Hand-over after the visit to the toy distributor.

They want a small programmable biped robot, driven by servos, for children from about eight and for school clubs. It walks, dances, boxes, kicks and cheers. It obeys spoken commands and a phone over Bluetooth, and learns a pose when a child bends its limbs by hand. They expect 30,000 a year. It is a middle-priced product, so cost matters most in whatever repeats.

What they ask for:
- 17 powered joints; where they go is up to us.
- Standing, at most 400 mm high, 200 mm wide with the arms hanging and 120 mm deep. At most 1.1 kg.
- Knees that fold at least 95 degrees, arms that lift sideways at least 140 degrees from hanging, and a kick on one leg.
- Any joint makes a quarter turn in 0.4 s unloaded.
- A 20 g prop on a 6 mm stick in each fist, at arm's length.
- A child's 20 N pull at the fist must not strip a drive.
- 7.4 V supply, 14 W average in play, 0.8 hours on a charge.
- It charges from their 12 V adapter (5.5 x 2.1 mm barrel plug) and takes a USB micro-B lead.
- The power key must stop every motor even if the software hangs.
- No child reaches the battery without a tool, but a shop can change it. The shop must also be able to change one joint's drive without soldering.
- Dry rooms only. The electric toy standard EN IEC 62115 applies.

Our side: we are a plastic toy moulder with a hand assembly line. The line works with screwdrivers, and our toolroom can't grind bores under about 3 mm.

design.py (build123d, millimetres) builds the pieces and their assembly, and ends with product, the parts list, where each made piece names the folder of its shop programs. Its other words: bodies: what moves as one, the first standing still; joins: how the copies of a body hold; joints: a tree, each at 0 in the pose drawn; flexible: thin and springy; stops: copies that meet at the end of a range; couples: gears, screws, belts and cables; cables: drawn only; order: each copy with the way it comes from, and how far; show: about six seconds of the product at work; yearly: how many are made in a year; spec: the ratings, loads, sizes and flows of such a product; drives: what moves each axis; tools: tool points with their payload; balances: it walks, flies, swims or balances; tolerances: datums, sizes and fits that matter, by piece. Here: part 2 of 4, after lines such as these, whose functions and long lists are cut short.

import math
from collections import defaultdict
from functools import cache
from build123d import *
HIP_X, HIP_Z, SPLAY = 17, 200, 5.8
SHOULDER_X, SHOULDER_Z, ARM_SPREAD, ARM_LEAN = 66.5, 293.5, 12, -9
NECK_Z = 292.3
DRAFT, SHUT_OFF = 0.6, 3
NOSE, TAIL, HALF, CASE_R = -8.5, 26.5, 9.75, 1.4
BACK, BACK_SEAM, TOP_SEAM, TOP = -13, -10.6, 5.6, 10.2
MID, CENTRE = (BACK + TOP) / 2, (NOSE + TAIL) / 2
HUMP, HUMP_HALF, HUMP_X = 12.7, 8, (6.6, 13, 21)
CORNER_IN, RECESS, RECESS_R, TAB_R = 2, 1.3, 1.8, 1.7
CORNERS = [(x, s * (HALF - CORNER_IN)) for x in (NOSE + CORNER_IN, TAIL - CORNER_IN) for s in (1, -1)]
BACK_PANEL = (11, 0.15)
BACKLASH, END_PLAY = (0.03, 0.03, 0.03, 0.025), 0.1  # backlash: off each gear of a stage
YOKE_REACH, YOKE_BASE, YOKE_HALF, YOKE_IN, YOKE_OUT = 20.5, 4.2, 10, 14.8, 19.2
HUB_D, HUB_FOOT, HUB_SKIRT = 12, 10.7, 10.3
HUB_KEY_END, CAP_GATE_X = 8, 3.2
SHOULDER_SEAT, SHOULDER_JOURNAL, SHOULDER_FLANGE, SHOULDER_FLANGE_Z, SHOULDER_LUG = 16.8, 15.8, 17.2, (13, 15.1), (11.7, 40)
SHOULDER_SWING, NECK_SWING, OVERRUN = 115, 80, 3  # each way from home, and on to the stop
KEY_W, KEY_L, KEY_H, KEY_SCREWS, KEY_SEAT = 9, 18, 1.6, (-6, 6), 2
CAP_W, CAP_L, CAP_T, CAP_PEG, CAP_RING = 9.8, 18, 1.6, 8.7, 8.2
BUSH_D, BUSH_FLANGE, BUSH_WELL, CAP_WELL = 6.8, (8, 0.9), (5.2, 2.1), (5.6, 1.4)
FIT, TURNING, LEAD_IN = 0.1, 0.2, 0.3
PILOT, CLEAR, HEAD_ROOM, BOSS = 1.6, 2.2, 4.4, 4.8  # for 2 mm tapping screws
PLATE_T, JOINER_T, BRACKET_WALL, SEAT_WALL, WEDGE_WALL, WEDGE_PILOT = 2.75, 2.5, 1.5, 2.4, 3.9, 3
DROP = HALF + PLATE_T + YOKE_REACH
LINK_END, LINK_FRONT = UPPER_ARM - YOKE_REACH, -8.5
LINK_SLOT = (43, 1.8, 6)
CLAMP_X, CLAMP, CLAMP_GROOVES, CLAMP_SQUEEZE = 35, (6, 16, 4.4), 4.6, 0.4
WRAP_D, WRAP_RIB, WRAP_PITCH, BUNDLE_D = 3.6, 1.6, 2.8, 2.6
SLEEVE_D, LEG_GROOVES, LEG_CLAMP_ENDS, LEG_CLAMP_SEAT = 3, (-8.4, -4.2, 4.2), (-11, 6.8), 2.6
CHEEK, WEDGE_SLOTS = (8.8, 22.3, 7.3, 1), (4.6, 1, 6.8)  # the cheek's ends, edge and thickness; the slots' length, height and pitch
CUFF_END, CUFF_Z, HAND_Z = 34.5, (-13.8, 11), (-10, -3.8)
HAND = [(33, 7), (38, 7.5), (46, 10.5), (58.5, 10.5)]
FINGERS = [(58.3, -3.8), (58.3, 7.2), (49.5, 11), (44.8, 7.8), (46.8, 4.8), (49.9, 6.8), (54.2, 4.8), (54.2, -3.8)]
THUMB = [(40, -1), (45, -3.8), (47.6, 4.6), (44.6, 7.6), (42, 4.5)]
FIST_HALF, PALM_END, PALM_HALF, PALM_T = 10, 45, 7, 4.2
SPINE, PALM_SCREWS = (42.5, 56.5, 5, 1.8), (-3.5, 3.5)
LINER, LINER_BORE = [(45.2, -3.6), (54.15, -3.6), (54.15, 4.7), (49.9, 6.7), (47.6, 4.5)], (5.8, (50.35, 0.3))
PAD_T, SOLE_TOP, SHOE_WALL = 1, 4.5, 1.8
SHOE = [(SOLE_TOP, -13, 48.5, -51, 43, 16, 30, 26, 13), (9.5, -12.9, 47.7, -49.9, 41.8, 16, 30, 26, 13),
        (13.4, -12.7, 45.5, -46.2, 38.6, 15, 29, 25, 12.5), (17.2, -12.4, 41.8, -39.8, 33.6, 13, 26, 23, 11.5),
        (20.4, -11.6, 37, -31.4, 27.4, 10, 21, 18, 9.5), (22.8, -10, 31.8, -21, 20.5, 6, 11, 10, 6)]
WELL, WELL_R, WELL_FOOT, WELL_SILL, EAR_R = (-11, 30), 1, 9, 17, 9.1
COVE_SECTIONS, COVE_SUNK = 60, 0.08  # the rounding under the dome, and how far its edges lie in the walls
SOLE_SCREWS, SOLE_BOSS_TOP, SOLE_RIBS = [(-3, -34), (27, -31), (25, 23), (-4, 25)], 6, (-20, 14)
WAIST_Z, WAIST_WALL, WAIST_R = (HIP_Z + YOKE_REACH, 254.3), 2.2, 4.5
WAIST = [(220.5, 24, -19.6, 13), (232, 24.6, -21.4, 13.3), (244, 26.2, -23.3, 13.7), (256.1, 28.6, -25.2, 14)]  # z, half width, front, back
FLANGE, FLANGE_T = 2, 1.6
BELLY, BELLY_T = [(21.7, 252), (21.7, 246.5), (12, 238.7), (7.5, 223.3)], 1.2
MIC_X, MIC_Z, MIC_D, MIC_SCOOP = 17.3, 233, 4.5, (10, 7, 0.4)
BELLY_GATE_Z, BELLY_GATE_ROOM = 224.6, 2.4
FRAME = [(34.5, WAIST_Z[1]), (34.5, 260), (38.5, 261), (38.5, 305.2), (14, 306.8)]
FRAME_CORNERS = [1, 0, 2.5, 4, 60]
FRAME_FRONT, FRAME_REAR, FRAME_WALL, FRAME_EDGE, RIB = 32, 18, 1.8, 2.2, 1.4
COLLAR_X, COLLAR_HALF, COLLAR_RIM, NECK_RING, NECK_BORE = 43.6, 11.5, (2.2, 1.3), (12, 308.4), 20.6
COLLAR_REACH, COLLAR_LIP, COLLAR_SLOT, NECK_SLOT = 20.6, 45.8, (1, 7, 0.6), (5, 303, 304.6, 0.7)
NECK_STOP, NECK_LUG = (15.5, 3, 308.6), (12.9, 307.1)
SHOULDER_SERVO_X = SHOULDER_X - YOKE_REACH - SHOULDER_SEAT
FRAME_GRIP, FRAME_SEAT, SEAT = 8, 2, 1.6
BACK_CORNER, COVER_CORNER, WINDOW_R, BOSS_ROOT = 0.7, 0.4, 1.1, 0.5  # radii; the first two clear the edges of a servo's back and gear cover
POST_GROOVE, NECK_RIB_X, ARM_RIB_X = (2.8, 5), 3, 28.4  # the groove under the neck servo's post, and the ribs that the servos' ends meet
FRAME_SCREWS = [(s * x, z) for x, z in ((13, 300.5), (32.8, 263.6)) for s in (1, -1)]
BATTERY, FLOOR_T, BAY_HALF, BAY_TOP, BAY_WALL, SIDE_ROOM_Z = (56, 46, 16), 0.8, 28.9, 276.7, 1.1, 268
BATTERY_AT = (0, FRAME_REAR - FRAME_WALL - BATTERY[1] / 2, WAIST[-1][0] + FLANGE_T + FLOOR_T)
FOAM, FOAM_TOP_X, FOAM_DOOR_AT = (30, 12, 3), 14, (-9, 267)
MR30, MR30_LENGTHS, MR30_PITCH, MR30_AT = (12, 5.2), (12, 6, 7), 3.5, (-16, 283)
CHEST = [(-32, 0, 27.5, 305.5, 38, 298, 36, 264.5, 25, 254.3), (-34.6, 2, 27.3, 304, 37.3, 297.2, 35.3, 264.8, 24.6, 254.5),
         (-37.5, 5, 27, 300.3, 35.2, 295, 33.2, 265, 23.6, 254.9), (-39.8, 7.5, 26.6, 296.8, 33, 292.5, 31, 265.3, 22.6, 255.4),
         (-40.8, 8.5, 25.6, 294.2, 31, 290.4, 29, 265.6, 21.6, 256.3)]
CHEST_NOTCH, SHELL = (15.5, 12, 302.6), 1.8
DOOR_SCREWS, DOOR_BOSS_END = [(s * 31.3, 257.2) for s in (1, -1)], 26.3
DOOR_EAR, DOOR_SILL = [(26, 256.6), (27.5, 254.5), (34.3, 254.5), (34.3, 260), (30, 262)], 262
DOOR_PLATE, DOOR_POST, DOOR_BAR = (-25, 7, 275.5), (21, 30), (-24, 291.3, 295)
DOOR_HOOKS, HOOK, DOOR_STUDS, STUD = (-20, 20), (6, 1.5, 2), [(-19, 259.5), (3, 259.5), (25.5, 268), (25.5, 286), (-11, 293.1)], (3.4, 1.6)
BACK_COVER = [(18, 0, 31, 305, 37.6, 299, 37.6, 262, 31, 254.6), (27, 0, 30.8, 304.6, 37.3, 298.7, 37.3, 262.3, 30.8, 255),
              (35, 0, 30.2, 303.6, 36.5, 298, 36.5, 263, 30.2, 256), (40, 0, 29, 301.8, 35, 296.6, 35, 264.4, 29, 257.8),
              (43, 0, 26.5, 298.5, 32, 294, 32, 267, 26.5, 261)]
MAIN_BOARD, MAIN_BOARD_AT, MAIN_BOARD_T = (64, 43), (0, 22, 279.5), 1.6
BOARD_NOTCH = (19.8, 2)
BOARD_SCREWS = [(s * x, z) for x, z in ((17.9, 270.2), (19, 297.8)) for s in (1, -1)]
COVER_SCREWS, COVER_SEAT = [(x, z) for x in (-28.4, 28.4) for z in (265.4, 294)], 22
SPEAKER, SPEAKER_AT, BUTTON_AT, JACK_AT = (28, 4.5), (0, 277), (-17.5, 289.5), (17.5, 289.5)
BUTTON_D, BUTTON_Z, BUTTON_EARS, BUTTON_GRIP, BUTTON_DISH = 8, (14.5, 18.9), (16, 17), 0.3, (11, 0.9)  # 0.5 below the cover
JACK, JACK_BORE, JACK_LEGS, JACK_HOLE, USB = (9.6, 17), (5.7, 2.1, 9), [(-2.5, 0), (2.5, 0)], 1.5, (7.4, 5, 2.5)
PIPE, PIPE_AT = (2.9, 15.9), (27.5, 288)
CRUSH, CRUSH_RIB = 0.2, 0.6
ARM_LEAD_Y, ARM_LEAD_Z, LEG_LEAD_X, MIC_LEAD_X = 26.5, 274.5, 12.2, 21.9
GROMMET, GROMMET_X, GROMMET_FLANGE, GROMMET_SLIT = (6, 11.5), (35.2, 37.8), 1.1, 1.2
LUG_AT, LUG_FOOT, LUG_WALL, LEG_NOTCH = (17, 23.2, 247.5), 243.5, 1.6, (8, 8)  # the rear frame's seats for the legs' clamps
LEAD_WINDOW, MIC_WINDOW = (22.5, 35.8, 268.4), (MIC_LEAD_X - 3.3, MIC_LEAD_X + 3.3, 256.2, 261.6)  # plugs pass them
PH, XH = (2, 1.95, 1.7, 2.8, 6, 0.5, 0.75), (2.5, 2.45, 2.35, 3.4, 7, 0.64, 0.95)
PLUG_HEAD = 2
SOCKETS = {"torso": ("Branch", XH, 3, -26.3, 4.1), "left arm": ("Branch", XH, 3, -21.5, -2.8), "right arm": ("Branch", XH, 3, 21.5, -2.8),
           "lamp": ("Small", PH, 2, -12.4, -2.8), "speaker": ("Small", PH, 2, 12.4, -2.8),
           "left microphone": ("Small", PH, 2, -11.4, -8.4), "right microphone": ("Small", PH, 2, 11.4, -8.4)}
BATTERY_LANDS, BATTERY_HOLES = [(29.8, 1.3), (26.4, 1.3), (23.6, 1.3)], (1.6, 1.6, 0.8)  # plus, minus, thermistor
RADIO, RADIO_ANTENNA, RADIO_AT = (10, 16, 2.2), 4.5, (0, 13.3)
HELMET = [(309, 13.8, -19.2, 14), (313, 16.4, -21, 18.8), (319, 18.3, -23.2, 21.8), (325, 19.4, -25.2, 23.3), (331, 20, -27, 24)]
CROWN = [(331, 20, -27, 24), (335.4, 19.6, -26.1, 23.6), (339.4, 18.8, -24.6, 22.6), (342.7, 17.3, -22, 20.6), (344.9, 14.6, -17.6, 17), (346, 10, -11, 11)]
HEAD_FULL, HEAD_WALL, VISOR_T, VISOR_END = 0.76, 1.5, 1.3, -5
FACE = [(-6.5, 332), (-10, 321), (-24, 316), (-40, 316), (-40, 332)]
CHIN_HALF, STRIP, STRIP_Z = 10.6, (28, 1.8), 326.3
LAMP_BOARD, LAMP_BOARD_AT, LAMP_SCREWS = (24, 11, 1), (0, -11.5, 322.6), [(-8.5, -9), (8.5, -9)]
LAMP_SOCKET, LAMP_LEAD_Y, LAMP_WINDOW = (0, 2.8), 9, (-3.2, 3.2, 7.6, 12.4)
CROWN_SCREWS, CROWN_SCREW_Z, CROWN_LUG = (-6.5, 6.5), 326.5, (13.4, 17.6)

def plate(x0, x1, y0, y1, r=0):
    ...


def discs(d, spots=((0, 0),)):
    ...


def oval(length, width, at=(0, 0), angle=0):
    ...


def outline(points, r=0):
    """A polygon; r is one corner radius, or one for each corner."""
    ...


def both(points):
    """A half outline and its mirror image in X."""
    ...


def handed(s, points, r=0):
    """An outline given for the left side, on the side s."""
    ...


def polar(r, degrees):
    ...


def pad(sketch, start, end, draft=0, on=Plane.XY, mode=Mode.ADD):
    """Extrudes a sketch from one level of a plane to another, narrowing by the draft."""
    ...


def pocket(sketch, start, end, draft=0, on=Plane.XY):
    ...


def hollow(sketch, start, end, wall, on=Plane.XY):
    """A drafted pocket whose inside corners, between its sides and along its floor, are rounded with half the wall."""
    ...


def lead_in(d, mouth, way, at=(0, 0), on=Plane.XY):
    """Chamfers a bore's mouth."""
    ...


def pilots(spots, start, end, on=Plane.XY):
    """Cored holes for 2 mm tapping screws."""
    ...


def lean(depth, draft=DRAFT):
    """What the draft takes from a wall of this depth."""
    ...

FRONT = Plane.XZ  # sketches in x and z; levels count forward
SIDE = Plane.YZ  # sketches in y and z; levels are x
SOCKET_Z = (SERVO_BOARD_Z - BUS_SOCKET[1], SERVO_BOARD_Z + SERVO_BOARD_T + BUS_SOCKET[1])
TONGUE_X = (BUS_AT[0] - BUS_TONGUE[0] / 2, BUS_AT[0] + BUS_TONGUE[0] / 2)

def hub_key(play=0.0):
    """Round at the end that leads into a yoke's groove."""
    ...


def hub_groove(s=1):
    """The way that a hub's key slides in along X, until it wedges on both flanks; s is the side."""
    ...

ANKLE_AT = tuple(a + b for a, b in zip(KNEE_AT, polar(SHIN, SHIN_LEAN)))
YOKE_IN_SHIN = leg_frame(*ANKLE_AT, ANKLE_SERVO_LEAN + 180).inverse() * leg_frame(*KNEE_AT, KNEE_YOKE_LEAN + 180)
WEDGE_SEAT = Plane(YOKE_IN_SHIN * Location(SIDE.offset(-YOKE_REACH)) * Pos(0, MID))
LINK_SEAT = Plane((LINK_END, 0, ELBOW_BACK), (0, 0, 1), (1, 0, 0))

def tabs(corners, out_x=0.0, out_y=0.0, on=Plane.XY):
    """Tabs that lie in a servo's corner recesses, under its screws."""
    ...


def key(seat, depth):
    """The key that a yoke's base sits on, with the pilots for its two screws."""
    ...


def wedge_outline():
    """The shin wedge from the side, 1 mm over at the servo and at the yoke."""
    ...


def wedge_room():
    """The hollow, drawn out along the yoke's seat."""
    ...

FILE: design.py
def wedge_slots():
    """Three slots through the wedge's front, under the yoke's seat."""
    (long, high, pitch), roof = WEDGE_SLOTS, -YOKE_REACH - WEDGE_WALL - 0.5
    with BuildPart() as slots:
        for z in (MID - pitch, MID, MID + pitch):
            pad(plate(roof - high, roof, z - long / 2, z + long / 2), YOKE_HALF - BRACKET_WALL - 1, YOKE_HALF + 0.2, DRAFT, Plane(YOKE_IN_SHIN * Location(FRONT)))
    return slots.part


@cache
def make_shin_wedge():
    profile = outline(wedge_outline(), [0, 1.5, 0, 0, 0])
    with BuildPart() as wedge:
        pad(profile, MID, TOP, DRAFT)
        pad(profile, MID, BACK, DRAFT)
        pocket(plate(0, TAIL, -2 * HALF, 2 * HALF), BACK, TOP)
        split(bisect_by=WEDGE_SEAT, keep=Keep.BOTTOM)
        add(wedge_room(), mode=Mode.SUBTRACT)
        add(wedge_slots(), mode=Mode.SUBTRACT)
        tabs(CORNERS[2:], out_x=0.8, out_y=-0.15)
        key(WEDGE_SEAT, WEDGE_PILOT)
    return wedge.part


LINK_DRAFT = 0.25 / (LINK_END - TAIL)
CLAMP_SEAT = Location(Plane((CLAMP_X, 0, TOP - LINK_DRAFT * (CLAMP_X - TAIL)), (1, 0, -LINK_DRAFT), (LINK_DRAFT, 0, 1)))


def link_body(inset):
    sections = [(TAIL, HALF, BACK, TOP), (LINK_END - (SEAT_WALL if inset else 0), HALF - 0.25, LINK_FRONT, TOP - 0.25)]
    with BuildPart() as body:
        loft([SIDE.offset(x) * plate(inset - half, half - inset, front + inset, back - inset, 0.8) for x, half, front, back in sections])
    return body.part


@cache
def make_arm_link():
    with BuildPart() as link:
        add(link_body(0))
        add(link_body(BRACKET_WALL), mode=Mode.SUBTRACT)
        tabs(CORNERS[2:], out_y=-0.15)
        key(LINK_SEAT, SEAT_WALL)
        pad(plate(-1.9, 1.9, TOP - 4, TOP - 1), LINK_END - 1, TAIL, DRAFT, SIDE)  # takes the lead clamp's screw
        pocket(discs(PILOT, [(CLAMP_X, 0)]), TOP, TOP - 5)
        x, long, wide = LINK_SLOT
        pocket(plate(x - long / 2, x + long / 2, -wide / 2, wide / 2, 0.5), BACK, LINK_FRONT + BRACKET_WALL)
    return link.part


def clamp_groove(y, d):
    """A groove along X, a little lower than its lead."""
    top = d - CLAMP_SQUEEZE
    pocket(outline([(y - d / 2 - 0.2, -1), (y + d / 2 + 0.2, -1), (y + d / 2, top), (y - d / 2, top)], [0, 0, d / 2 - 0.1, d / 2 - 0.1]), -CLAMP[0], CLAMP[0], on=SIDE)


@cache
def make_lead_clamp():
    """It squeezes an arm's two leads onto the link"""
    long, wide, high = CLAMP
    with BuildPart() as clamp:
        pad(plate(-long / 2, long / 2, -wide / 2, wide / 2, 1), 0, high, DRAFT)
        clamp_groove(CLAMP_GROOVES, WRAP_D)
        clamp_groove(-CLAMP_GROOVES, BUNDLE_D)
        pocket(discs(HEAD_ROOM - 0.4), high, KEY_SEAT)
        pocket(discs(CLEAR), 0, high)
    return clamp.part


@cache
def make_leg_clamp():
    """One on each link of a leg squeezes the sleeved leads, so that neither flexing nor a pull reaches a plug"""
    long, _, high = CLAMP
    with BuildPart() as clamp:
        pad(plate(-long / 2, long / 2, *LEG_CLAMP_ENDS, 0.6), 0, high, DRAFT)
        for y in LEG_GROOVES:
            clamp_groove(y, SLEEVE_D)
        pocket(discs(HEAD_ROOM - 0.4), high, LEG_CLAMP_SEAT)
        pocket(discs(CLEAR), 0, high)
    return clamp.part


# ---- Hand

def hand_outline(inset=0.0):
    side = [(x - inset * (x > PALM_END + 5), y - inset) for x, y in HAND]
    return outline([*side, *[(x, -y) for x, y in reversed(side)]], [0, 4, 6, 3.5, 3.5, 6, 4, 0])


def cuff_room():
    with BuildPart() as room:
        pad(plate(SHELL - HALF, HALF - SHELL, BACK + RECESS, TOP - RECESS, 1), TAIL, CUFF_END - SHELL, 1, SIDE)
    return room.part


@cache
def make_cuff():
    _, end, half, deep = SPINE
    with BuildPart() as cuff:
        band = outline([(TAIL - 1, -HALF - 0.2), (CUFF_END, -HALF - 0.2), (CUFF_END, HALF + 0.2), (TAIL - 1, HALF + 0.2)], [0, 1.5, 1.5, 0])
        for face in CUFF_Z:
            pad(band, HAND_Z[1], face, DRAFT)
        pad(hand_outline(), HAND_Z[1], HAND_Z[0] + 2, 2)
        pad(hand_outline(0.15), HAND_Z[0] + 2, HAND_Z[0], 40)
        pocket(plate(0, TAIL, -2 * HALF, 2 * HALF), *CUFF_Z)
        add(cuff_room(), mode=Mode.SUBTRACT)
        tabs(CORNERS[2:], out_x=0.5, out_y=-0.15)
        pocket(plate(CUFF_END + 2, end + FIT, -half - FIT, half + FIT, 0.5), HAND_Z[1], HAND_Z[1] - deep - 1)
        pocket(discs(CLEAR, [(y, HAND_Z[1] + PALM_T / 2) for y in PALM_SCREWS]), TAIL, CUFF_END, on=SIDE)
    return cuff.part


@cache
def make_fingers():
    """The left palm, thumb and four curled fingers."""
    x0, x1, half, deep = SPINE
    back = HAND_Z[1]
    with BuildPart() as hand:
        palm = outline([(CUFF_END - 1, back), (PALM_END, back), (PALM_END, back + PALM_T), (CUFF_END - 1, back + PALM_T)], [0, 0, 1.5, 0])
        for s in (1, -1):
            pad(outline(FINGERS, [0, 1.5, 1.5, 1, 1, 1, 1, 0]), 0, s * FIST_HALF, DRAFT, FRONT)
            pad(palm, 0, s * PALM_HALF, DRAFT, FRONT)
            pad(plate(x0, x1, back - deep, back + 0.2), 0, s * half, DRAFT, FRONT)
        pad(outline(THUMB, 1), 0, -PALM_HALF - 1, DRAFT, FRONT)
        pocket(plate(0, CUFF_END, 2 * back, -2 * back), -FIST_HALF, FIST_HALF, on=FRONT)
        for (ax, az), (bx, bz) in zip(FINGERS[:2], FINGERS[1:3]):
            along = Vector(bx - ax, 0, bz - az)
            face = Plane((ax, 0, az), (0, 1, 0), along)
            for y in (-FIST_HALF / 2, 0, FIST_HALF / 2):
                pocket(outline([(y - 1.3, -0.3), (y + 1.3, -0.3), (y, 0.8)]), -0.5 * (az > back), along.length + (0.5 if az == back else -0.8), on=face)
        pilots([(y, back + PALM_T / 2) for y in PALM_SCREWS], CUFF_END, CUFF_END + 6, SIDE)
    return hand.part


@cache
def make_right_fingers():
    with BuildPart() as hand:
        add(make_fingers())
        mirror(about=Plane.XZ, mode=Mode.REPLACE)
    return hand.part


@cache
def make_fist_liner():
    """It is glued into either fist and grips a prop's stick; drawn free"""
    bore, at = LINER_BORE
    with BuildPart() as liner:
        pad(outline(LINER, [0.5, 0.5, 1, 1, 1]), -FIST_HALF, FIST_HALF, on=FRONT)
        pocket(discs(bore, [at]), -FIST_HALF, FIST_HALF, on=FRONT)
        for s in (1, -1):
            lead_in(bore, s * FIST_HALF, -s, at, FRONT)
    return liner.part


# ---- Foot

ANKLE_Z = HIP_Z - (2 * DROP + ANKLE_AT[0]) * math.cos(math.radians(SPLAY)) + MID * math.sin(math.radians(SPLAY))


def foot_outline(row=SHOE[0], inset=0.0, run=None):
    """run: how far the outer side, toe and heel move in, where the dome is flat."""
    _, inner, outer, toe, heel, *radii = row
    run = inset if run is None else run
    inner, outer, toe, heel = inner + inset, outer - run, toe + run, heel - run
    return outline([(inner, toe), (outer, toe), (outer, heel), (inner, heel)], [r - inset for r in radii])


@cache
def shoe_dome(inset=0.0):
    """The wall is taken from the sides low down, and from the height near the top."""
    last = len(SHOE) - 1
    with BuildPart() as dome:
        loft([Plane.XY.offset(row[0] - inset * (k / last) ** 1.3) * foot_outline(row, inset, inset * (1 - 0.6 * k / last)) for k, row in enumerate(SHOE)])
    return dome.part


def well_outline():
    """The outside of the walls round the ankle servo."""
    return plate(WELL[0] - 4, WELL[1] + SHELL, -YOKE_IN - SHELL, YOKE_IN + SHELL, WELL_R + SHELL)


def well_cove():
    """Rounds the inside corner between the well's walls and the dome with half the wall; it is lofted along their seam."""
    dome, r = shoe_dome(SHOE_WALL), SHOE_WALL / 2
    with BuildPart() as well:
        pad(well_outline(), SHOE[-1][0], WELL_FOOT - 2 * r, DRAFT)
    with BuildPart() as room:
        add(dome)
        add(well.part, mode=Mode.SUBTRACT)
    seam, sections = Wire([edge for edge in room.edges(Select.NEW) if edge.center().Z > WELL_FOOT]), []
    for at in (seam @ (k / COVE_SECTIONS) for k in range(COVE_SECTIONS + 1)):
        off_well, off_dome = (body.faces().sort_by_distance(at)[0].normal_at(at) * way for body, way in ((well.part, 1), (dome, -1)))
        middle = (off_well + off_dome).normalized()
        centre = at + middle * ((r - COVE_SUNK) / middle.dot(off_well))
        arc = Edge.make_three_point_arc(*[centre - way * r for way in (off_well, middle, off_dome)])
        back = [arc @ 1, arc @ 1 - off_dome * r / 3, at - middle * r / 2, arc @ 0 - off_well * r / 3, arc @ 0]
        sections.append(Wire([arc, *Wire.make_polygon(back, close=False).edges()]))
    with BuildPart() as cove:
        add(Solid.make_loft(sections))
        split(bisect_by=Plane.XY.offset(WELL_FOOT), keep=Keep.TOP)
    return cove.part


@cache
def make_shoe():
    top = SHOE[-1][0]
    root, crest = top - 2.4, ANKLE_Z + EAR_R
    with BuildPart() as ears:
        pad(outline(both([(EAR_R + 0.2, root), (EAR_R, crest)]), [0, EAR_R - 0.1, EAR_R - 0.1, 0]), -YOKE_OUT - 1, YOKE_OUT + 1, on=FRONT)
        pad(plate(-2 * EAR_R, 2 * EAR_R, -YOKE_OUT - 0.05, YOKE_OUT + 0.05), root, crest + 1, DRAFT, mode=Mode.INTERSECT)
    with BuildPart() as inside:
        pad(well_outline(), top, WELL_FOOT, DRAFT)
        pad(discs(BOSS + 0.2, SOLE_SCREWS), top, SOLE_BOSS_TOP, DRAFT)
        pad(discs(CAP_RING + 3.6, [(0, ANKLE_Z)]), -40, 40, on=FRONT)
        pad(discs(HUB_D + 2.6, [(0, ANKLE_Z)]), -YOKE_IN, -YOKE_IN - KEY_H - 1.2, on=FRONT)  # backs the hub's groove
        pilots(SOLE_SCREWS, SOLE_BOSS_TOP, top)
        add(shoe_dome(SHOE_WALL / 2), mode=Mode.INTERSECT)
    with BuildPart() as shoe:
        add(shoe_dome())
        add(shoe_dome(SHOE_WALL), mode=Mode.SUBTRACT)
        add(inside.part)
        add(well_cove())
        add(ears.part)
        wide = YOKE_IN + lean(EAR_R + 1)
        pocket(plate(WELL[0] - 0.2, WELL[1], -wide, wide, WELL_R), ANKLE_Z + EAR_R + 1, WELL_FOOT - 1, DRAFT)
        pocket(plate(WELL[0] - 5, 0, 1 - wide, wide - 1), ANKLE_Z, WELL_SILL, 3)
        add(Location(Plane((0, 0, ANKLE_Z), (0, 0, 1), (0, 1, 0))) * hub_groove(), mode=Mode.SUBTRACT)
        axis = [(0, ANKLE_Z)]
        pocket(discs(BUSH_D + TURNING, axis), YOKE_IN - 1, YOKE_OUT, on=FRONT)
        pocket(discs(CAP_RING + 0.6, axis), YOKE_OUT - BUSH_FLANGE[1] - END_PLAY, 45, on=FRONT)
        pocket(discs(CLEAR, axis), 1 - YOKE_IN, -YOKE_OUT, on=FRONT)
        pocket(discs(CAP_WELL[0], axis), CAP_WELL[1] - YOKE_OUT, -45, on=FRONT)
    return shoe.part


@cache
def make_sole():
    floor = PAD_T + SHOE_WALL
    with BuildPart() as sole:
        pad(foot_outline(), SOLE_TOP, PAD_T, 3)
        fillet(sole.edges().group_by(Axis.Z)[0], 1)
        pad(foot_outline(inset=SHOE_WALL + 0.2), SOLE_TOP, SOLE_TOP + 1, 3)
        pocket(foot_outline(inset=SHOE_WALL + 1.2), SOLE_TOP + 1, floor, 1)
        for y in SOLE_RIBS:
            pad(plate(SHOE[0][1] + 2, SHOE[0][2] - 2.5, y - 0.6, y + 0.6), floor, SOLE_TOP)
        pad(discs(HEAD_ROOM + 2.8, SOLE_SCREWS), floor, SOLE_BOSS_TOP, 1)
        pocket(discs(HEAD_ROOM + 0.2, SOLE_SCREWS), PAD_T, SOLE_BOSS_TOP - SEAT, 1)
        pocket(discs(CLEAR, SOLE_SCREWS), PAD_T, SOLE_BOSS_TOP)
    return sole.part


@cache
def make_sole_pad():
    with BuildPart() as part:
        pad(foot_outline(inset=1.6), 0, PAD_T)
        pocket(discs(HEAD_ROOM + 0.6, SOLE_SCREWS), 0, PAD_T)
    return part.part


@cache
def make_right_shoe():
    with BuildPart() as shoe:
        add(make_shoe())
        mirror(about=Plane.YZ, mode=Mode.REPLACE)
    return shoe.part


@cache
def make_right_sole():
    with BuildPart() as sole:
        add(make_sole())
        mirror(about=Plane.YZ, mode=Mode.REPLACE)
    return sole.part


# ---- Waist

BELLY_SLOPE = (WAIST[-1][2] - WAIST[0][2]) / (WAIST[-1][0] - WAIST[0][0])
HIP_SEATS = [Plane((s * HIP_X, 0, WAIST_Z[0]), (1, 0, 0), (0, 0, -1)) for s in (1, -1)]


def belly_y(z):
    return WAIST[0][2] + BELLY_SLOPE * (z - WAIST[0][0])


@cache
def waist_body(inset=0.0):
    with BuildPart() as body:
        loft([Plane.XY.offset(z) * plate(inset - half, half - inset, belly_y(z) + inset, back - inset, WAIST_R - inset) for z, half, _, back in WAIST])
    return body.part


def belly_panel(grow, outside, inside):
    """The belly panel's outline, between two planes that lie along the waist's front."""
    z0, z1 = WAIST_Z
    with BuildPart() as panel:
        shape = [(x + grow, z + grow * (1 if k == 0 else -1)) for k, (x, z) in enumerate(BELLY)]
        pad(outline(both(shape), [1, 3, 5, 1.5, 1.5, 5, 3, 1]), 10, 35, on=FRONT)
        slab = outline([(belly_y(z0) + outside, z0), (belly_y(z0) + inside, z0), (belly_y(z1) + inside, z1), (belly_y(z1) + outside, z1)])
        pad(slab, -30, 30, on=SIDE, mode=Mode.INTERSECT)
    return panel.part


def waist_flange():
    _, half, front, back = WAIST[-1]
    return plate(-half - FLANGE, half + FLANGE, front - FLANGE, back + FLANGE, WAIST_R + FLANGE)


@cache
def make_waist():
    top, half, front, back = WAIST[-1]
    with BuildPart() as room:
        add(waist_body(WAIST_WALL))
        split(bisect_by=Plane.XY.offset(WAIST_Z[0] + SEAT_WALL), keep=Keep.TOP)
        fillet(room.edges().group_by(Axis.Z)[0], WAIST_WALL / 2)
    with BuildPart() as waist:
        add(waist_body())
        pad(waist_flange(), top, top + FLANGE_T)
        add(room.part, mode=Mode.SUBTRACT)
        pocket(plate(WAIST_WALL - half, half - WAIST_WALL, front + WAIST_WALL, back - WAIST_WALL, WAIST_R - WAIST_WALL), top, top + FLANGE_T)
        for seat in HIP_SEATS:
            key(seat, SEAT_WALL)
        add(belly_panel(FIT, -1, BELLY_T - 0.1), mode=Mode.SUBTRACT)
        pocket(discs(MIC_D, [(MIC_X, MIC_Z), (-MIC_X, MIC_Z)]), 15, 30, on=FRONT)
        long, wide, deep = MIC_SCOOP
        for s in (1, -1):
            face = Plane((s * MIC_X, belly_y(MIC_Z), MIC_Z), (1, 0, 0), (0, -1, BELLY_SLOPE))
            pocket(oval(long, wide, (0, (wide - long) / 2), 90), 0.1, -deep, 45, face)
        pocket(discs(BELLY_GATE_ROOM, [(0, BELLY_GATE_Z)]), 15, 30, on=FRONT)  # room for the belly panel's gate
        for s in (1, -1):  # microphone leads
            pocket(plate(s * MIC_LEAD_X - 2, s * MIC_LEAD_X + 2, back - 5, back + 5), top + FLANGE_T, top, 3)
    return waist.part


@cache
def make_belly_panel():
    with BuildPart() as panel:
        add(belly_panel(0, -0.1, BELLY_T - 0.1))
    return panel.part


@cache
def make_bay_floor():
    """A flat floor for the battery, over the waist's mouth"""
    with BuildPart() as floor:
        pad(waist_flange(), 0, FLOOR_T)
    return floor.part


@cache
def make_microphone():
    with BuildPart() as mic:
        pad(discs(MIC_D + 0.3), 0, 3.4)
        chamfer(mic.edges().filter_by(GeomType.CIRCLE), LEAD_IN)
    return mic.part


# ---- Frame, chest and back

def collar(s, reach, start, proud):
    """Half of the sleeve round a shoulder servo, or of its rim."""
    high = COLLAR_HALF + proud
    deep = reach + math.copysign(high - HALF, reach)
    corners = [(0, SHOULDER_Z - high), (-deep, SHOULDER_Z - high + lean(deep)), (-deep, SHOULDER_Z + high - lean(deep)), (0, SHOULDER_Z + high)]
    with BuildPart() as sleeve:
        pad(outline(corners, [0, 1.5 + proud, 1.5 + proud, 0]), 0, s * (COLLAR_X + 1), on=SIDE)
        pad(plate(s * start, s * COLLAR_X, SHOULDER_Z - 2 * high, SHOULDER_Z + 2 * high), 0, 1.1 * deep, DRAFT, FRONT, Mode.INTERSECT)
    return sleeve.part


def waist_opening():
    _, half, front, back = WAIST[-1]
    wide = half + lean(front + WAIST_R, SHUT_OFF) + 0.1
    corners = [(wide - lean(front, SHUT_OFF), front - 0.1), (wide, 0), (wide - lean(back, SHUT_OFF), back + 0.1)]
    return outline(both(corners), [WAIST_R, 0, WAIST_R, WAIST_R, 0, WAIST_R])


def hub_way(way):
    """The groove for a shoulder hub's flange and lug, seen from the side. The stop is straight behind the axis, so its load doesn't part the frame."""
    reach, half = SHOULDER_LUG
    stop = SHOULDER_SWING + OVERRUN + half
    swept = [(0, 0), *[polar(-3 * reach, angle) for angle in (-stop, -stop / 2, 0, stop / 2, stop)]]
    with BuildSketch() as groove:
        Circle(SHOULDER_FLANGE / 2 + TURNING)
        add(outline(swept) & discs(2 * (reach + TURNING)))
        add(plate(0, -way * 2 * reach, -2 * reach, 2 * reach), mode=Mode.INTERSECT)
    return Pos(0, SHOULDER_Z) * groove.sketch


def hump_way(way):
    """The room for a shoulder servo's hump and for the skirt of its hub, seen from the side."""
    if way < 0:
        return discs(HUB_D + 0.8, [(0, SHOULDER_Z)])
    high, deep = HUMP_HALF + 0.4, COLLAR_REACH + 0.4
    side = [(0, high), (-deep, high - lean(deep))]
    return outline([(y, SHOULDER_Z + s * z) for s in (1, -1) for y, z in side[::s]])


def journal_bore():
    return discs(SHOULDER_JOURNAL + TURNING, [(0, SHOULDER_Z)])

def across(section, x0, x1, way):
    """A section drawn from x0 to x1, whose two ends have the draft of a frame's half."""
    with BuildPart() as part:
        pad(section, x0, x1, on=SIDE)
        pad(plate(x0, x1, FRAME[0][1], 2 * SHOULDER_Z - FRAME[0][1]), 0, way * FRAME_FRONT, DRAFT, FRONT, Mode.INTERSECT)
    return part.part


def servo_play(way):
    """How far the torso's servos reach into a half of the frame, and their play at its parting."""
    reach = TAIL if way > 0 else -NOSE
    return way * (reach + FIT), lean(reach) + FIT


def frame_outline():
    return outline(both(FRAME), FRAME_CORNERS + FRAME_CORNERS[::-1])


def frame_half(way):
    """way is 1 for the front half and -1 for the rear one; they trap three servos, the shoulders' hubs and the waist's flange, and form the battery's bay."""
    depth, sleeve = (FRAME_FRONT, COLLAR_REACH) if way > 0 else (FRAME_REAR, COLLAR_HALF)
    floor, (end, play) = way * (depth - FRAME_WALL), servo_play(way)
    side, bottom = FRAME[2][0] - FRAME_WALL, FRAME[0][1] + FRAME_WALL
    _, half, front, back = WAIST[-1]
    waist = -front if way > 0 else back
    neck_low, neck_high, neck_half = NECK_Z + BACK - BACK_PANEL[1] - play, NECK_Z + TOP + play, HALF + play
    arm_in, arm_out, arm_half = SHOULDER_SERVO_X + BACK - BACK_PANEL[1] - play, SHOULDER_SERVO_X + TOP + play, HALF + play
    shelf, duct, flange_top = SHOULDER_Z - arm_half - RIB, BAY_TOP + BAY_WALL, BATTERY_AT[2] + lean(waist)
    groove = (SHOULDER_SERVO_X + SHOULDER_FLANGE_Z[0] - TURNING, SHOULDER_SERVO_X + SHOULDER_FLANGE_Z[1] + TURNING)
    hump_end = groove[0] + 2 * lean(SHOULDER_LUG[0]) + FIT  # it opens into the groove all along, in spite of the draft of both
    neck = both([(POST_GROOVE[0], duct), (POST_GROOVE[1], neck_low), (neck_half, neck_low), (neck_half, neck_high), (HUMP_HALF + 0.5, neck_high),
                 (HUMP_HALF + 0.5, NECK_Z + HUMP + 0.35)])
    neck_corners = [BACK_CORNER, 0, BACK_CORNER, COVER_CORNER, 0, BACK_CORNER]
    leads = [(neck_half + RIB, duct), (BAY_HALF + BAY_WALL, duct), (BAY_HALF + BAY_WALL, SIDE_ROOM_Z), (side, SIDE_ROOM_Z), (side, shelf), (arm_in - RIB, shelf),
             (arm_in - RIB, SHOULDER_Z + 3), (neck_half + RIB, SHOULDER_Z + 3)]
    arm_plugs, neck_plugs = SHOULDER_SERVO_X + SOCKET_Z[1] + 0.8, NECK_Z + SOCKET_Z[1] + 0.8
    plugs = [(HALF - 2, neck_low), (HALF - 1, neck_low), (neck_half + RIB, duct), (arm_plugs, duct), (arm_plugs, SHOULDER_Z - HALF + 0.8),
             (arm_in + 0.8, SHOULDER_Z - HALF + 0.8), (arm_in + 0.8, neck_plugs), (HALF - 2, neck_plugs)]
    arm = [(arm_in, SHOULDER_Z - arm_half), (arm_out, SHOULDER_Z - arm_half), (arm_out, SHOULDER_Z + arm_half), (arm_in, SHOULDER_Z + arm_half)]
    with BuildSketch() as rooms:  # as they lie on the floor, with the ribs behind the servos
        add(outline(neck))
        for s in (1, -1):
            add(plate(s * NECK_RIB_X, s * neck_half, NECK_Z, NECK_Z + RIB), mode=Mode.SUBTRACT)
            add(handed(s, leads))
            for x0, x1 in ((arm_in, ARM_RIB_X), (ARM_RIB_X + RIB - 2 * lean(floor), side)):
                add(plate(s * x0, s * x1, SHOULDER_Z - arm_half, SHOULDER_Z + arm_half))
            if way < 0:
                add(handed(s, plugs))
    with BuildPart() as frame:
        pad(frame_outline(), 0, way * depth, DRAFT, FRONT)
        if way > 0:
            fillet(frame.faces().sort_by(Axis.Y)[0].edges().filter_by(lambda edge: edge.center().Z > FRAME[2][1] + 0.1), FRAME_EDGE)
        for s in (1, -1):
            add(collar(s, way * sleeve, side - 1, 0))
            add(collar(s, way * sleeve, COLLAR_X - COLLAR_RIM[0], COLLAR_RIM[1]))
            add(across(discs(2 * (COLLAR_HALF + COLLAR_RIM[1] + FIT), [(0, SHOULDER_Z)]), s * (COLLAR_X - 1), s * COLLAR_LIP, way))
        with BuildSketch(Plane.XY.offset(FRAME[-1][1] - 1)):
            Circle(NECK_RING[0])
            split(bisect_by=FRONT, keep=Keep.TOP if way > 0 else Keep.BOTTOM)
        extrude(amount=NECK_RING[1] - FRAME[-1][1] + 1)
        pocket(plate(-half - FLANGE - 0.5, half + FLANGE + 0.5, bottom - lean(waist), flange_top), 0, floor, DRAFT, FRONT)
        hollow(plate(-BAY_HALF, BAY_HALF, bottom, BAY_TOP), 0, floor, FRAME_WALL, FRONT)
        hollow(rooms.sketch, 0, floor, FRAME_WALL, FRONT)
        pocket(outline(neck, neck_corners + neck_corners[::-1]), 0, end, DRAFT, FRONT)
        for s in (1, -1):
            if way > 0:
                pocket(handed(s, plugs), 0, TONGUE_X[1] + 1, DRAFT, FRONT)
            pocket(handed(s, arm, [BACK_CORNER, COVER_CORNER, COVER_CORNER, BACK_CORNER]), 0, end, DRAFT, FRONT)
            add(across(hump_way(way), s * side, s * hump_end, way), mode=Mode.SUBTRACT)
            add(across(hub_way(way), s * groove[0], s * groove[1], way), mode=Mode.SUBTRACT)
            pocket(journal_bore(), s * (groove[1] - 1), s * (COLLAR_LIP + 1), on=SIDE)
            pocket(plate(s * (arm_in - 3), s * (arm_in + 1), SHOULDER_Z - 3, SHOULDER_Z + 2.8), 0, way * 3, 3, FRONT)  # room for the idler post
        pocket(discs(NECK_BORE), NECK_Z + HUMP, NECK_RING[1])
        lead_in(NECK_BORE, NECK_RING[1], -1)
        pocket(waist_opening(), FRAME[0][1] - 1, bottom + 0.1)
    return frame.part


def front_windows():
    """For the battery, for the lead to its socket, and for the door's hooks."""
    half, (wide, _, lift), top = BAY_HALF - lean(FRAME_FRONT), HOOK, DOOR_BAR[2] + FIT
    return [plate(-half, half, BATTERY_AT[2] - 0.2, BAY_TOP - lean(FRAME_FRONT), WINDOW_R), lead_window(-1, 1),
            *[plate(x - wide / 2 - 0.3, x + wide / 2 + 0.3, top - 2 * lift - 0.4, top) for x in DOOR_HOOKS]]


def lead_window(s, way):
    """It opens the room beside the bay and the one over it, up to the shelf under the shoulder's servo."""
    (x0, x1, z0), inset = LEAD_WINDOW, lean(FRAME_FRONT if way > 0 else FRAME_REAR)
    x, z, z1 = BAY_HALF + BAY_WALL + inset, BAY_TOP + BAY_WALL + inset, SHOULDER_Z - HALF - servo_play(way)[1] - RIB - inset
    return handed(s, [(x0, z), (x, z), (x, z0), (x1, z0), (x1, z1), (x0, z1)], [WINDOW_R, 0, *[WINDOW_R] * 4])


@cache
def make_front_frame():
    with BuildPart() as frame:
        add(frame_half(1))
        pilots(FRAME_SCREWS, 0, FRAME_GRIP, FRONT)
        pocket(discs(HEAD_ROOM, FRAME_SCREWS), FRAME_FRONT, FRAME_GRIP, DRAFT, FRONT)
        for window in front_windows():
            pocket(window, FRAME_FRONT, FRAME_FRONT - 1.5 * FRAME_WALL, on=FRONT)  # through the wall and the rounding behind it
        pad(discs(BOSS - 0.4, DOOR_SCREWS), FRAME_FRONT - 1, DOOR_BOSS_END, DRAFT, FRONT)
        pilots(DOOR_SCREWS, FRAME_FRONT, DOOR_BOSS_END + 0.9, FRONT)
        (reach, thick, top), (wide, high, deep) = NECK_STOP, COLLAR_SLOT
        for s in (1, -1):
            pad(plate(s * (NECK_RING[0] - 1), s * reach, FRAME[-1][1] - 1, top), 0, thick, on=FRONT)  # stops the helmet's lug
            x, face = s * (COLLAR_X - COLLAR_RIM[0] / 2), COLLAR_REACH + COLLAR_HALF + COLLAR_RIM[1] - HALF
            pocket(plate(x - wide / 2, x + wide / 2, SHOULDER_Z - high / 2, SHOULDER_Z + high / 2), face, face - deep, on=FRONT)
        wide, z0, z1, deep = NECK_SLOT
        pocket(plate(-wide / 2, wide / 2, z0, z1), FRAME_FRONT, FRAME_FRONT - deep, on=FRONT)
    return frame.part


LUG_FRONT = WAIST[-1][3] + FIT


def lug_outline(s, inset=0.0, r=0):
    """The seat of a leg's clamp, which hangs behind the waist."""
    x0, x1 = (LUG_AT[0] + end for end in LEG_CLAMP_ENDS)
    return plate(s * (x0 + inset), s * (x1 - inset), LUG_FOOT + inset, FRAME[0][1] - inset, r)


@cache
def make_rear_frame():
    lug_x, seat, lug_z = LUG_AT
    with BuildPart() as frame:
        add(frame_half(-1))
        for s in (1, -1):
            pad(lug_outline(s), -LUG_FRONT, -seat, DRAFT, FRONT)
            pad(Pos(0, LUG_WALL / 2) * lug_outline(s), -LUG_FRONT, -FRAME_REAR, DRAFT, FRONT)
            boss = oval(2 * (lug_z - LUG_FOOT) + BOSS, BOSS, (s * lug_x, LUG_FOOT), 90)
            hollow(lug_outline(s, LUG_WALL) - boss, -LUG_FRONT, FRAME_WALL - seat, FRAME_WALL, FRONT)
            pocket(lug_outline(s, LUG_WALL, WINDOW_R), -LUG_FRONT, -FRAME_REAR, DRAFT, FRONT)
            pilots([(s * lug_x, lug_z)], -seat, -FRAME_REAR, FRONT)
        for screws, top in ((BOARD_SCREWS, MAIN_BOARD_AT[1]), (COVER_SCREWS, COVER_SEAT)):
            pad(discs(BOSS + 0.4, screws), -FRAME_REAR, -top, 1, FRONT)
            fillet(frame.edges(Select.LAST).filter_by(GeomType.CIRCLE).group_by(Axis.Y)[0], BOSS_ROOT)
        pilots(BOARD_SCREWS + COVER_SCREWS, -COVER_SEAT, 0.9 - FRAME_REAR, FRONT)
        pocket(discs(CLEAR, FRAME_SCREWS), 0, -FRAME_SEAT, on=FRONT)
        pocket(discs(HEAD_ROOM, FRAME_SCREWS), -FRAME_REAR - 5, -FRAME_SEAT, DRAFT, FRONT)
        x0, x1, z0, z1 = MIC_WINDOW
        for s in (1, -1):
            pocket(lead_window(s, -1), -FRAME_REAR, 1.5 * FRAME_WALL - FRAME_REAR, on=FRONT)
            pocket(plate(s * x0, s * x1, z0, z1, 1), -FRAME_REAR, FRAME_WALL - FRAME_REAR, on=FRONT)
    return frame.part


@cache
def shield(rows, inset=0.0):
    """The chest's or the back cover's body, lofted along Y."""
    way, last, sections = math.copysign(1, rows[-1][0] - rows[0][0]), len(rows) - 1, []
    for k, (y, tilt, *sizes) in enumerate(rows):
        side, deep = inset * (1 - 0.6 * (k / last) ** 2), inset * (k / last) ** 1.3
        moves = ((0.4, -1), (1, -0.4), (1, 0.4), (0.4, 1))
        points = [(x - a * side, z + b * side - 280) for x, z, (a, b) in zip(sizes[::2], sizes[1::2], moves)]
        radii = [6 - side, 8 - side, 12 - side, 3 - side / 2]
        sections.append(Plane(Pos(0, y - way * deep, 280) * Rot(90 + tilt, 0, 0)) * outline(both(points), radii + radii[::-1]))
    with BuildPart() as body:
        loft(sections)
    return body.part


DOOR_FACE = FRAME_FRONT + SHELL


def door_ears(grow=0.0):
    """The door's foot, whose ends show beside the chest plate."""
    return outline(both([(x + grow * (1 if k > 1 else -1), z + grow * (1 if k > 2 else -1)) for k, (x, z) in enumerate(DOOR_EAR)]))


@cache
def make_chest():
    """It is welded on the battery's door, and comes off with it."""
    rows, (wide, narrow, low) = tuple(CHEST), CHEST_NOTCH
    with BuildPart() as posts:
        pad(discs(STUD[0] + 0.2, DOOR_STUDS), 45, DOOR_FACE, DRAFT, FRONT)
        add(shield(rows, SHELL / 2), mode=Mode.INTERSECT)
    with BuildPart() as chest:
        add(shield(rows))
        add(shield(rows, SHELL), mode=Mode.SUBTRACT)
        pocket(door_ears(FIT), FRAME_FRONT, DOOR_FACE, on=FRONT)
        add(posts.part)
        pad(discs(STUD[1], DOOR_STUDS), DOOR_FACE, FRAME_FRONT + 0.4, on=FRONT)
        pocket(outline(both([(wide + 1, 307), (narrow, low)]), [0, 2, 2, 0]), 45, FRAME_FRONT, on=FRONT)
    return chest.part


@cache
def make_battery_door():
    """Two screws hold its foot and two hooks its top; the battery's plug lies in its gap. Only its ears show."""
    (x0, x1, top), (left, low, high), (wide, thick, lift) = DOOR_PLATE, DOOR_BAR, HOOK
    behind = FRAME_FRONT - FRAME_WALL - FIT
    with BuildPart() as door:
        with BuildSketch(FRONT.offset(FRAME_FRONT)):
            add(door_ears())
            add(plate(x0, x1, DOOR_SILL - 2, top, 1))
            add(plate(*DOOR_POST, DOOR_SILL - 2, high, 1))
            add(plate(left, DOOR_POST[1], low, high, 1))
            add(discs(CLEAR, DOOR_SCREWS), mode=Mode.SUBTRACT)
            add(discs(STUD[1] + FIT, DOOR_STUDS), mode=Mode.SUBTRACT)
        extrude(amount=SHELL)
        for x in DOOR_HOOKS:
            pad(plate(x - wide / 2, x + wide / 2, high - lift, high), FRAME_FRONT, behind - thick, on=FRONT)
            tab = [(-behind, high), (-behind, high + lift - 0.5), (0.5 - behind, high + lift), (thick - behind, high + lift), (thick - behind, high)]
            pad(outline(tab), x - wide / 2, x + wide / 2, on=SIDE)
    return door.part


@cache
def make_battery_pad():
    """Foam, drawn free"""
    long, wide, thick = FOAM
    with BuildPart() as foam:
        pad(plate(-long / 2, long / 2, -wide / 2, wide / 2, 2), 0, thick)
    return foam.part


COVER_FACE = BACK_COVER[-1][0]
COVER_FLOOR = COVER_FACE - SHELL
BOARD_FACE = MAIN_BOARD_AT[1] + MAIN_BOARD_T


def cover_notches():
    """Outline and depth of the notches in the back cover's rim: for the arms' grommets, the legs' leads, and a USB micro-B plug."""
    side, bottom, (high, deep) = BACK_COVER[0][4], BACK_COVER[0][-1], GROMMET
    arms = [(plate(s * (side - 4), s * (side + 0.6), ARM_LEAD_Z - high / 2 - 0.2, ARM_LEAD_Z + high / 2 + 0.2), deep - 0.3) for s in (1, -1)]
    legs = [(plate(s * LEG_LEAD_X - LEG_NOTCH[0] / 2, s * LEG_LEAD_X + LEG_NOTCH[0] / 2, bottom - 0.4, bottom + 4), LEG_NOTCH[1]) for s in (1, -1)]
    return [*arms, *legs, (plate(-6, 6, bottom - 0.4, bottom + 4), 11.5)]


def grommet_keyhole():
    """The bore, and the slit that leads to it from the frame's side."""
    bore, half = ARM_LEAD_Y - FRAME_REAR, GROMMET_SLIT / 2
    side = [(bore, half), (1, half), (0, 1.5 * half)]
    with BuildSketch() as keyhole:
        add(discs(WRAP_D - 0.2, [(bore, 0)]))
        add(outline([*side, *[(y, -z) for y, z in reversed(side)]]))
    return keyhole.sketch


@cache
def make_grommet():
    """The left arm's strain relief: it is pushed over the wrapped lead by its slit, and the back cover's notch squeezes it"""
    (high, deep), (x0, x1), lip = GROMMET, GROMMET_X, GROMMET_FLANGE
    with BuildPart() as grommet:
        pad(plate(x0 - 0.3, x1 + 0.3, -high / 2, high / 2), 0, -deep, DRAFT, FRONT)
        for x in (x0 - lip, x1):
            pad(plate(x, x + lip, -high / 2 - lip, high / 2 + lip), 0, -deep - lip, DRAFT, FRONT)
        pocket(grommet_keyhole(), x0 - lip, x1 + lip, on=SIDE)
    return grommet.part


@cache
def make_back_cover():
    rows, (sx, sz) = tuple(BACK_COVER), SPEAKER_AT
    with BuildPart() as posts:
        pad(discs(HEAD_ROOM + 3, COVER_SCREWS), -COVER_FACE, -COVER_SEAT, DRAFT, FRONT)
        add(shield(rows, SHELL / 2), mode=Mode.INTERSECT)
    with BuildPart() as cover:
        add(shield(rows))
        add(shield(rows, SHELL), mode=Mode.SUBTRACT)
        add(posts.part)
        pad(discs(SPEAKER[0] + 2.6, [SPEAKER_AT]), -COVER_FLOOR - 0.5, 2.5 - COVER_FLOOR, on=FRONT)
        pocket(discs(SPEAKER[0] + 0.2, [SPEAKER_AT]), -COVER_FLOOR, 2.5 - COVER_FLOOR, on=FRONT)
        for k in range(-2, 3):
            pocket(oval(20 - 1.8 * k * k, 1.6, (sx, sz + 4 * k)), -COVER_FACE, -COVER_FLOOR, on=FRONT)
        pocket(discs(BUTTON_D + 0.6, [BUTTON_AT]), -COVER_FACE, -COVER_FLOOR, on=FRONT)
        pocket(discs(BUTTON_DISH[0], [BUTTON_AT]), -COVER_FACE, BUTTON_DISH[1] - COVER_FACE, 55, FRONT)  # lets a fingertip in
        pocket(discs(JACK[0] + 0.8, [JACK_AT]), -COVER_FACE, -COVER_FLOOR, on=FRONT)  # lets the plug's grip in
        pocket(discs(PIPE[0], [PIPE_AT]), -COVER_FACE, -COVER_FLOOR, on=FRONT)
        pocket(discs(HEAD_ROOM + 0.4, COVER_SCREWS), -COVER_FACE, -COVER_SEAT - SEAT, DRAFT, FRONT)
        pocket(discs(CLEAR, COVER_SCREWS), -COVER_FACE, -COVER_SEAT, on=FRONT)
        for notch, deep in cover_notches():
            pocket(notch, -FRAME_REAR, -FRAME_REAR - deep, 3, FRONT)
    return cover.part


@cache
def make_battery():
    with BuildPart() as pack:
        pad(plate(-BATTERY[0] / 2, BATTERY[0] / 2, -BATTERY[1] / 2, BATTERY[1] / 2, 2), 0, BATTERY[2])
        fillet(pack.faces().filter_by(Axis.Z).edges(), 1.5)
    return pack.part


def mr30_section(inset=0.0):
    """Its two cut corners key it."""
    x, y = (size / 2 - inset for size in MR30)
    return outline([(-x, -y), (x - 1.2, -y), (x, 1.2 - y), (x, y - 1.2), (x - 1.2, y), (-x, y)])


@cache
def make_battery_socket():
    long, nose, _ = MR30_LENGTHS
    with BuildPart() as socket:
        pad(mr30_section(), 0, long)
        pocket(mr30_section(0.6), long, long - nose)
    return socket.part


@cache
def make_battery_plug():
    long, nose, grip = MR30_LENGTHS
    with BuildPart() as plug:
        pad(mr30_section(0.6), long + FIT, long - nose)
        chamfer(plug.edges().group_by(Axis.Z)[0], LEAD_IN)
        pad(mr30_section(), long + FIT, long + grip)
    return plug.part


@cache
def make_speaker():
    d, high = SPEAKER
    with BuildPart() as speaker:
        revolve(FRONT * outline([(0, 1), (d / 2 - 2, 0.5), (d / 2 - 2, 0), (d / 2, 0), (d / 2, 2.2), (7, 3), (7, high), (0, high)]), Axis.Z)
    return speaker.part


# ---- Head

def head_section(z, half, front, back):
    """A full oval, in four quarters."""
    middle, long = (front + back) / 2, (back - front) / 2
    quarter = [(half, 0), (half, HEAD_FULL * long), (HEAD_FULL * half, long), (0, long)]
    with BuildSketch() as section:
        with BuildLine():
            for sx, sy in ((1, 1), (-1, 1), (-1, -1), (1, -1)):
                Bezier(*[(sx * x, middle + sy * y) for x, y in quarter])
        make_face()
    return Plane.XY.offset(z) * section.sketch


@cache
def helmet_body(inset=0.0):
    with BuildPart() as body:
        loft([head_section(z, half - inset, front + inset, back - inset) for z, half, front, back in HELMET])
    return body.part


@cache
def crown_body(inset=0.0):
    last = len(CROWN) - 1
    with BuildPart() as body:
        sections = []
        for k, (z, half, front, back) in enumerate(CROWN):
            side = inset * (1 - 0.7 * (k / last) ** 3)
            sections.append(head_section(z - inset * (k / last) ** 2, half - side, front + side, back - side))
        loft(sections)
    return body.part


CHIN, BROW = HELMET[0][0], HELMET[-1][0]
NECK_SEAT = NECK_Z + YOKE_IN


def chin_gap():
    return plate(-CHIN_HALF - 0.6, CHIN_HALF + 0.6, -30, -12.3)


@cache
def make_helmet():
    floor = CHIN + HEAD_WALL
    with BuildPart() as room:
        add(helmet_body(HEAD_WALL))
        split(bisect_by=Plane.XY.offset(floor), keep=Keep.TOP)
    with BuildPart() as ribs:
        for x in CROWN_SCREWS:
            pad(plate(x - 3.2, x + 3.2, CROWN_LUG[1] - 0.22, 30), CHIN, BROW - 1, DRAFT)
        for s in (1, -1):
            pad(plate(s * 14.6, s * 25, VISOR_END + 0.05, VISOR_END + 1.55), CHIN, BROW - 2, DRAFT)
        add(helmet_body(HEAD_WALL / 2), mode=Mode.INTERSECT)
    with BuildPart() as helmet:
        add(helmet_body())
        add(room.part, mode=Mode.SUBTRACT)
        add(ribs.part)
        pocket(outline(FACE, [0, 1, 0, 0, 0]), -25, 25, on=SIDE)
        pocket(chin_gap(), BROW - 10, CHIN - 1, 3)
        pad(discs(HUB_D + 2.8) + plate(-KEY_W / 2 - 2, KEY_W / 2 + 2, 1 - HUB_KEY_END, 0, 1.2), CHIN, NECK_SEAT)
        pocket(Rot(0, 0, -90) * hub_key(), NECK_SEAT, NECK_SEAT + KEY_H)
        pad(discs(BOSS + 0.6), floor, NECK_SEAT + KEY_H + KEY_SEAT)
        pad(discs(BOSS + 0.6, LAMP_SCREWS), floor, LAMP_BOARD_AT[2], 1)
        pilots(LAMP_SCREWS, LAMP_BOARD_AT[2], floor)
        pocket(discs(CLEAR), NECK_SEAT, BROW)
        pocket(plate(*LAMP_WINDOW, 0.6), CHIN, floor)  # the lamp lead's plug passes it
        x0, x1, y0, y1 = LAMP_WINDOW
        for mouth, into in ((CHIN, LEAD_IN), (floor, -LEAD_IN)):
            pocket(plate(x0 - LEAD_IN, x1 + LEAD_IN, y0 - LEAD_IN, y1 + LEAD_IN, 0.9), mouth, mouth + into, 45)
        spread = 90 - NECK_SWING - OVERRUN
        pad(outline([polar(r, 90 + s * spread) for s in (1, -1) for r in (NECK_LUG[0], NECK_STOP[0])[::s]]), floor - 0.2, NECK_LUG[1])  # meets the frame's stops
        holes = [(x, CROWN_SCREW_Z) for x in CROWN_SCREWS]
        pocket(discs(CLEAR, holes), -CROWN_LUG[0], -30, on=FRONT)
        pocket(discs(HEAD_ROOM, holes), -CROWN_LUG[1] - SEAT, -30, on=FRONT)
    return helmet.part


@cache
def make_crown():
    with BuildPart() as lugs:
        for x in CROWN_SCREWS:
            pad(plate(x - 2.6, x + 2.6, CROWN_LUG[0] - 0.3, CROWN_LUG[1] + 0.2), CROWN[-1][0], BROW, DRAFT)
        pad(plate(-4, 4, -23.4, -21.8), CROWN[-2][0], BROW, DRAFT)
        add(crown_body(HEAD_WALL / 2), mode=Mode.INTERSECT)
    with BuildPart() as crown:
        add(crown_body())
        add(crown_body(HEAD_WALL), mode=Mode.SUBTRACT)
        add(lugs.part)
        for x in CROWN_SCREWS:
            pad(plate(x - 2.4, x + 2.4, CROWN_LUG[0] - 0.1, CROWN_LUG[1]), BROW, CROWN_SCREW_Z - 2.4, DRAFT)
        pad(plate(-3.8, 3.8, -23.2, -22), BROW, BROW - 1.5, 3)  # keeps the visor forward
        pocket(discs(PILOT, [(x, CROWN_SCREW_Z) for x in CROWN_SCREWS]), -CROWN_LUG[0] + 1, -CROWN_LUG[1], on=FRONT)
    return crown.part


def strip_slot(grow):
    return plate(-STRIP[0] / 2 - grow, STRIP[0] / 2 + grow, STRIP_Z - STRIP[1] / 2 - grow, STRIP_Z + STRIP[1] / 2 + grow, 0.4)


@cache
def make_visor():
    with BuildPart() as visor:
        add(helmet_body(HEAD_WALL + 0.05))
        add(helmet_body(HEAD_WALL + 0.05 + VISOR_T), mode=Mode.SUBTRACT)
        split(bisect_by=FRONT.offset(-VISOR_END), keep=Keep.TOP)
        for s in (1, -1):
            pocket(plate(s * (CHIN_HALF - 0.2), s * 25, CHIN, CHIN + HEAD_WALL + 0.05), 0, 30, on=FRONT)
        pocket(plate(-25, 25, CHIN, CHIN + HEAD_WALL + 0.05), 0, 13.2, on=FRONT)
        pocket(strip_slot(0.03), 0, 30, on=FRONT)
    return visor.part


@cache
def make_light_guide():
    rear = LAMP_BOARD_AT[1] - 1
    with BuildPart() as guide:
        pad(plate(-STRIP[0] / 2, STRIP[0] / 2, -30, rear), STRIP_Z - STRIP[1] / 2 + 0.1, STRIP_Z + STRIP[1] / 2 - 0.1)
        add(helmet_body(HEAD_WALL), mode=Mode.INTERSECT)
        # a 45 degree edge turns the lamps' light forward
        pocket(outline([(rear, STRIP_Z - 0.3), (rear, STRIP_Z + 1), (rear - 1.3, STRIP_Z + 1)]), -STRIP[0], STRIP[0], on=SIDE)
    return guide.part


@cache
def make_lamp_board():
    wide, deep, thick = LAMP_BOARD
    with BuildPart() as board:
        pad(plate(-wide / 2, wide / 2, -deep / 2, deep / 2, 2), 0, thick)
        pocket(discs(CLEAR, [(x, y - LAMP_BOARD_AT[1]) for x, y in LAMP_SCREWS]), 0, thick)
        pocket(discs(PH[-1], pin_row(PH, 2, *LAMP_SOCKET)), 0, thick)
    return board.part


# ---- Main board and what stands on it

def on_board(x, z):
    """A point of the torso as it lies on the main board, which is seen from behind."""
    return MAIN_BOARD_AT[0] - x, z - MAIN_BOARD_AT[2]


def pin_row(series, pins, x=0, y=0):
    return [(x + (k - (pins - 1) / 2) * series[0], y) for k in range(pins)]


@cache
def make_main_board():
    wide, high = MAIN_BOARD
    with BuildPart() as board:
        pad(plate(-wide / 2, wide / 2, -high / 2, high / 2), 0, MAIN_BOARD_T)
        for x, y in (on_board(*screw) for screw in COVER_SCREWS):
            sx, sy = math.copysign(1, x), math.copysign(1, y)
            pocket(plate(x - sx * 4.4, x + sx * 9, y - sy * 4.4, y + sy * 14), 0, MAIN_BOARD_T)
        for s in (1, -1):
            pocket(plate(s * BOARD_NOTCH[0], s * wide, -high, BOARD_NOTCH[1] - high / 2), 0, MAIN_BOARD_T)
        fillet(board.edges().filter_by(Axis.Z), 0.9)
        pocket(discs(CLEAR, [on_board(*screw) for screw in BOARD_SCREWS]), 0, MAIN_BOARD_T)
        for _, series, pins, x, y in SOCKETS.values():
            pocket(discs(series[-1], pin_row(series, pins, x, y)), 0, MAIN_BOARD_T)
        pocket(Pos(on_board(*JACK_AT)) * discs(JACK_HOLE, JACK_LEGS), 0, MAIN_BOARD_T)
        for land, d in zip(BATTERY_LANDS, BATTERY_HOLES):
            pocket(discs(d, [land]), 0, MAIN_BOARD_T)
    return board.part


def socket_outline(series, pins, inset=0.0):
    pitch, beyond, above, below, *_ = series
    half = (pins - 1) * pitch / 2 + beyond - inset
    return plate(-half, half, inset - below, above - inset)


@cache
def make_socket(series, pins):
    *_, above, _, high, pin, _ = series
    with BuildPart() as socket:
        pad(socket_outline(series, pins), 0, high)
        pocket(socket_outline(series, pins, 0.6), high, 1.5)
        pocket(plate(-1, 1, 0, above), high, 2.5)  # keyway
        pad(discs(pin, pin_row(series, pins)), 0, -3.4)
    return socket.part


@cache
def make_plug(series, pins):
    *_, above, _, high, _, _ = series
    with BuildPart() as plug:
        pad(socket_outline(series, pins, 0.6), high, 1.5)
        chamfer(plug.edges().group_by(Axis.Z)[0], LEAD_IN)
        pad(plate(-0.9, 0.9, 0, above), high, 2.6)
        pad(socket_outline(series, pins), high + 0.1, high + PLUG_HEAD)
        pad(socket_outline(series, pins, 0.6), high, high + 0.1)
    return plug.part


@cache
def make_charge_socket():
    """It takes a 5.5 x 2.1 barrel plug."""
    (d, high), (bore, pin, deep) = JACK, JACK_BORE
    with BuildPart() as jack:
        pad(discs(d), 0, high)
        pocket(discs(bore), high, high - deep)
        lead_in(bore, high, -1)
        pad(discs(pin), high - deep, high - 1.5)
        pad(discs(JACK_HOLE - 0.3, JACK_LEGS), 0, -3.4)
    return jack.part


@cache
def make_usb_socket():
    """USB micro-B; its mouth is at -Y."""
    wide, deep, high = USB
    section = lambda wall: outline(both([(wide / 2 - wall, high - wall), (wide / 2 - wall, 1.1), (wide / 2 - 0.9 - wall / 2, wall)]), 0.2)
    with BuildPart() as socket:
        pad(section(0), 0, -deep, on=FRONT)
        pocket(section(0.25), 0, -3.6, on=FRONT)
        pad(plate(-2.5, 2.5, 1.3, 1.9), -0.8, -3.6, on=FRONT)
    return socket.part


@cache
def make_radio():
    """A Bluetooth module; its antenna is the end without a shield."""
    wide, long, high = RADIO
    with BuildPart() as radio:
        pad(plate(-wide / 2, wide / 2, -long / 2, long / 2), 0, 0.8)
        pad(plate(0.4 - wide / 2, wide / 2 - 0.4, 0.4 - long / 2, long / 2 - RADIO_ANTENNA), 0.8, high)
    return radio.part


@cache
def make_light_pipe():
    """It brings the light of the power and charge lamp to the back cover."""
    d, length = PIPE
    with BuildPart() as pipe:
        pad(discs(d - 0.06), 0, -length)
        pad(discs(CRUSH_RIB, [polar((d + CRUSH - CRUSH_RIB) / 2, angle) for angle in (0, 120, 240)]), 0, -SHELL)
        pad(discs(d + 0.4), 0, 0.4)
    return pipe.part
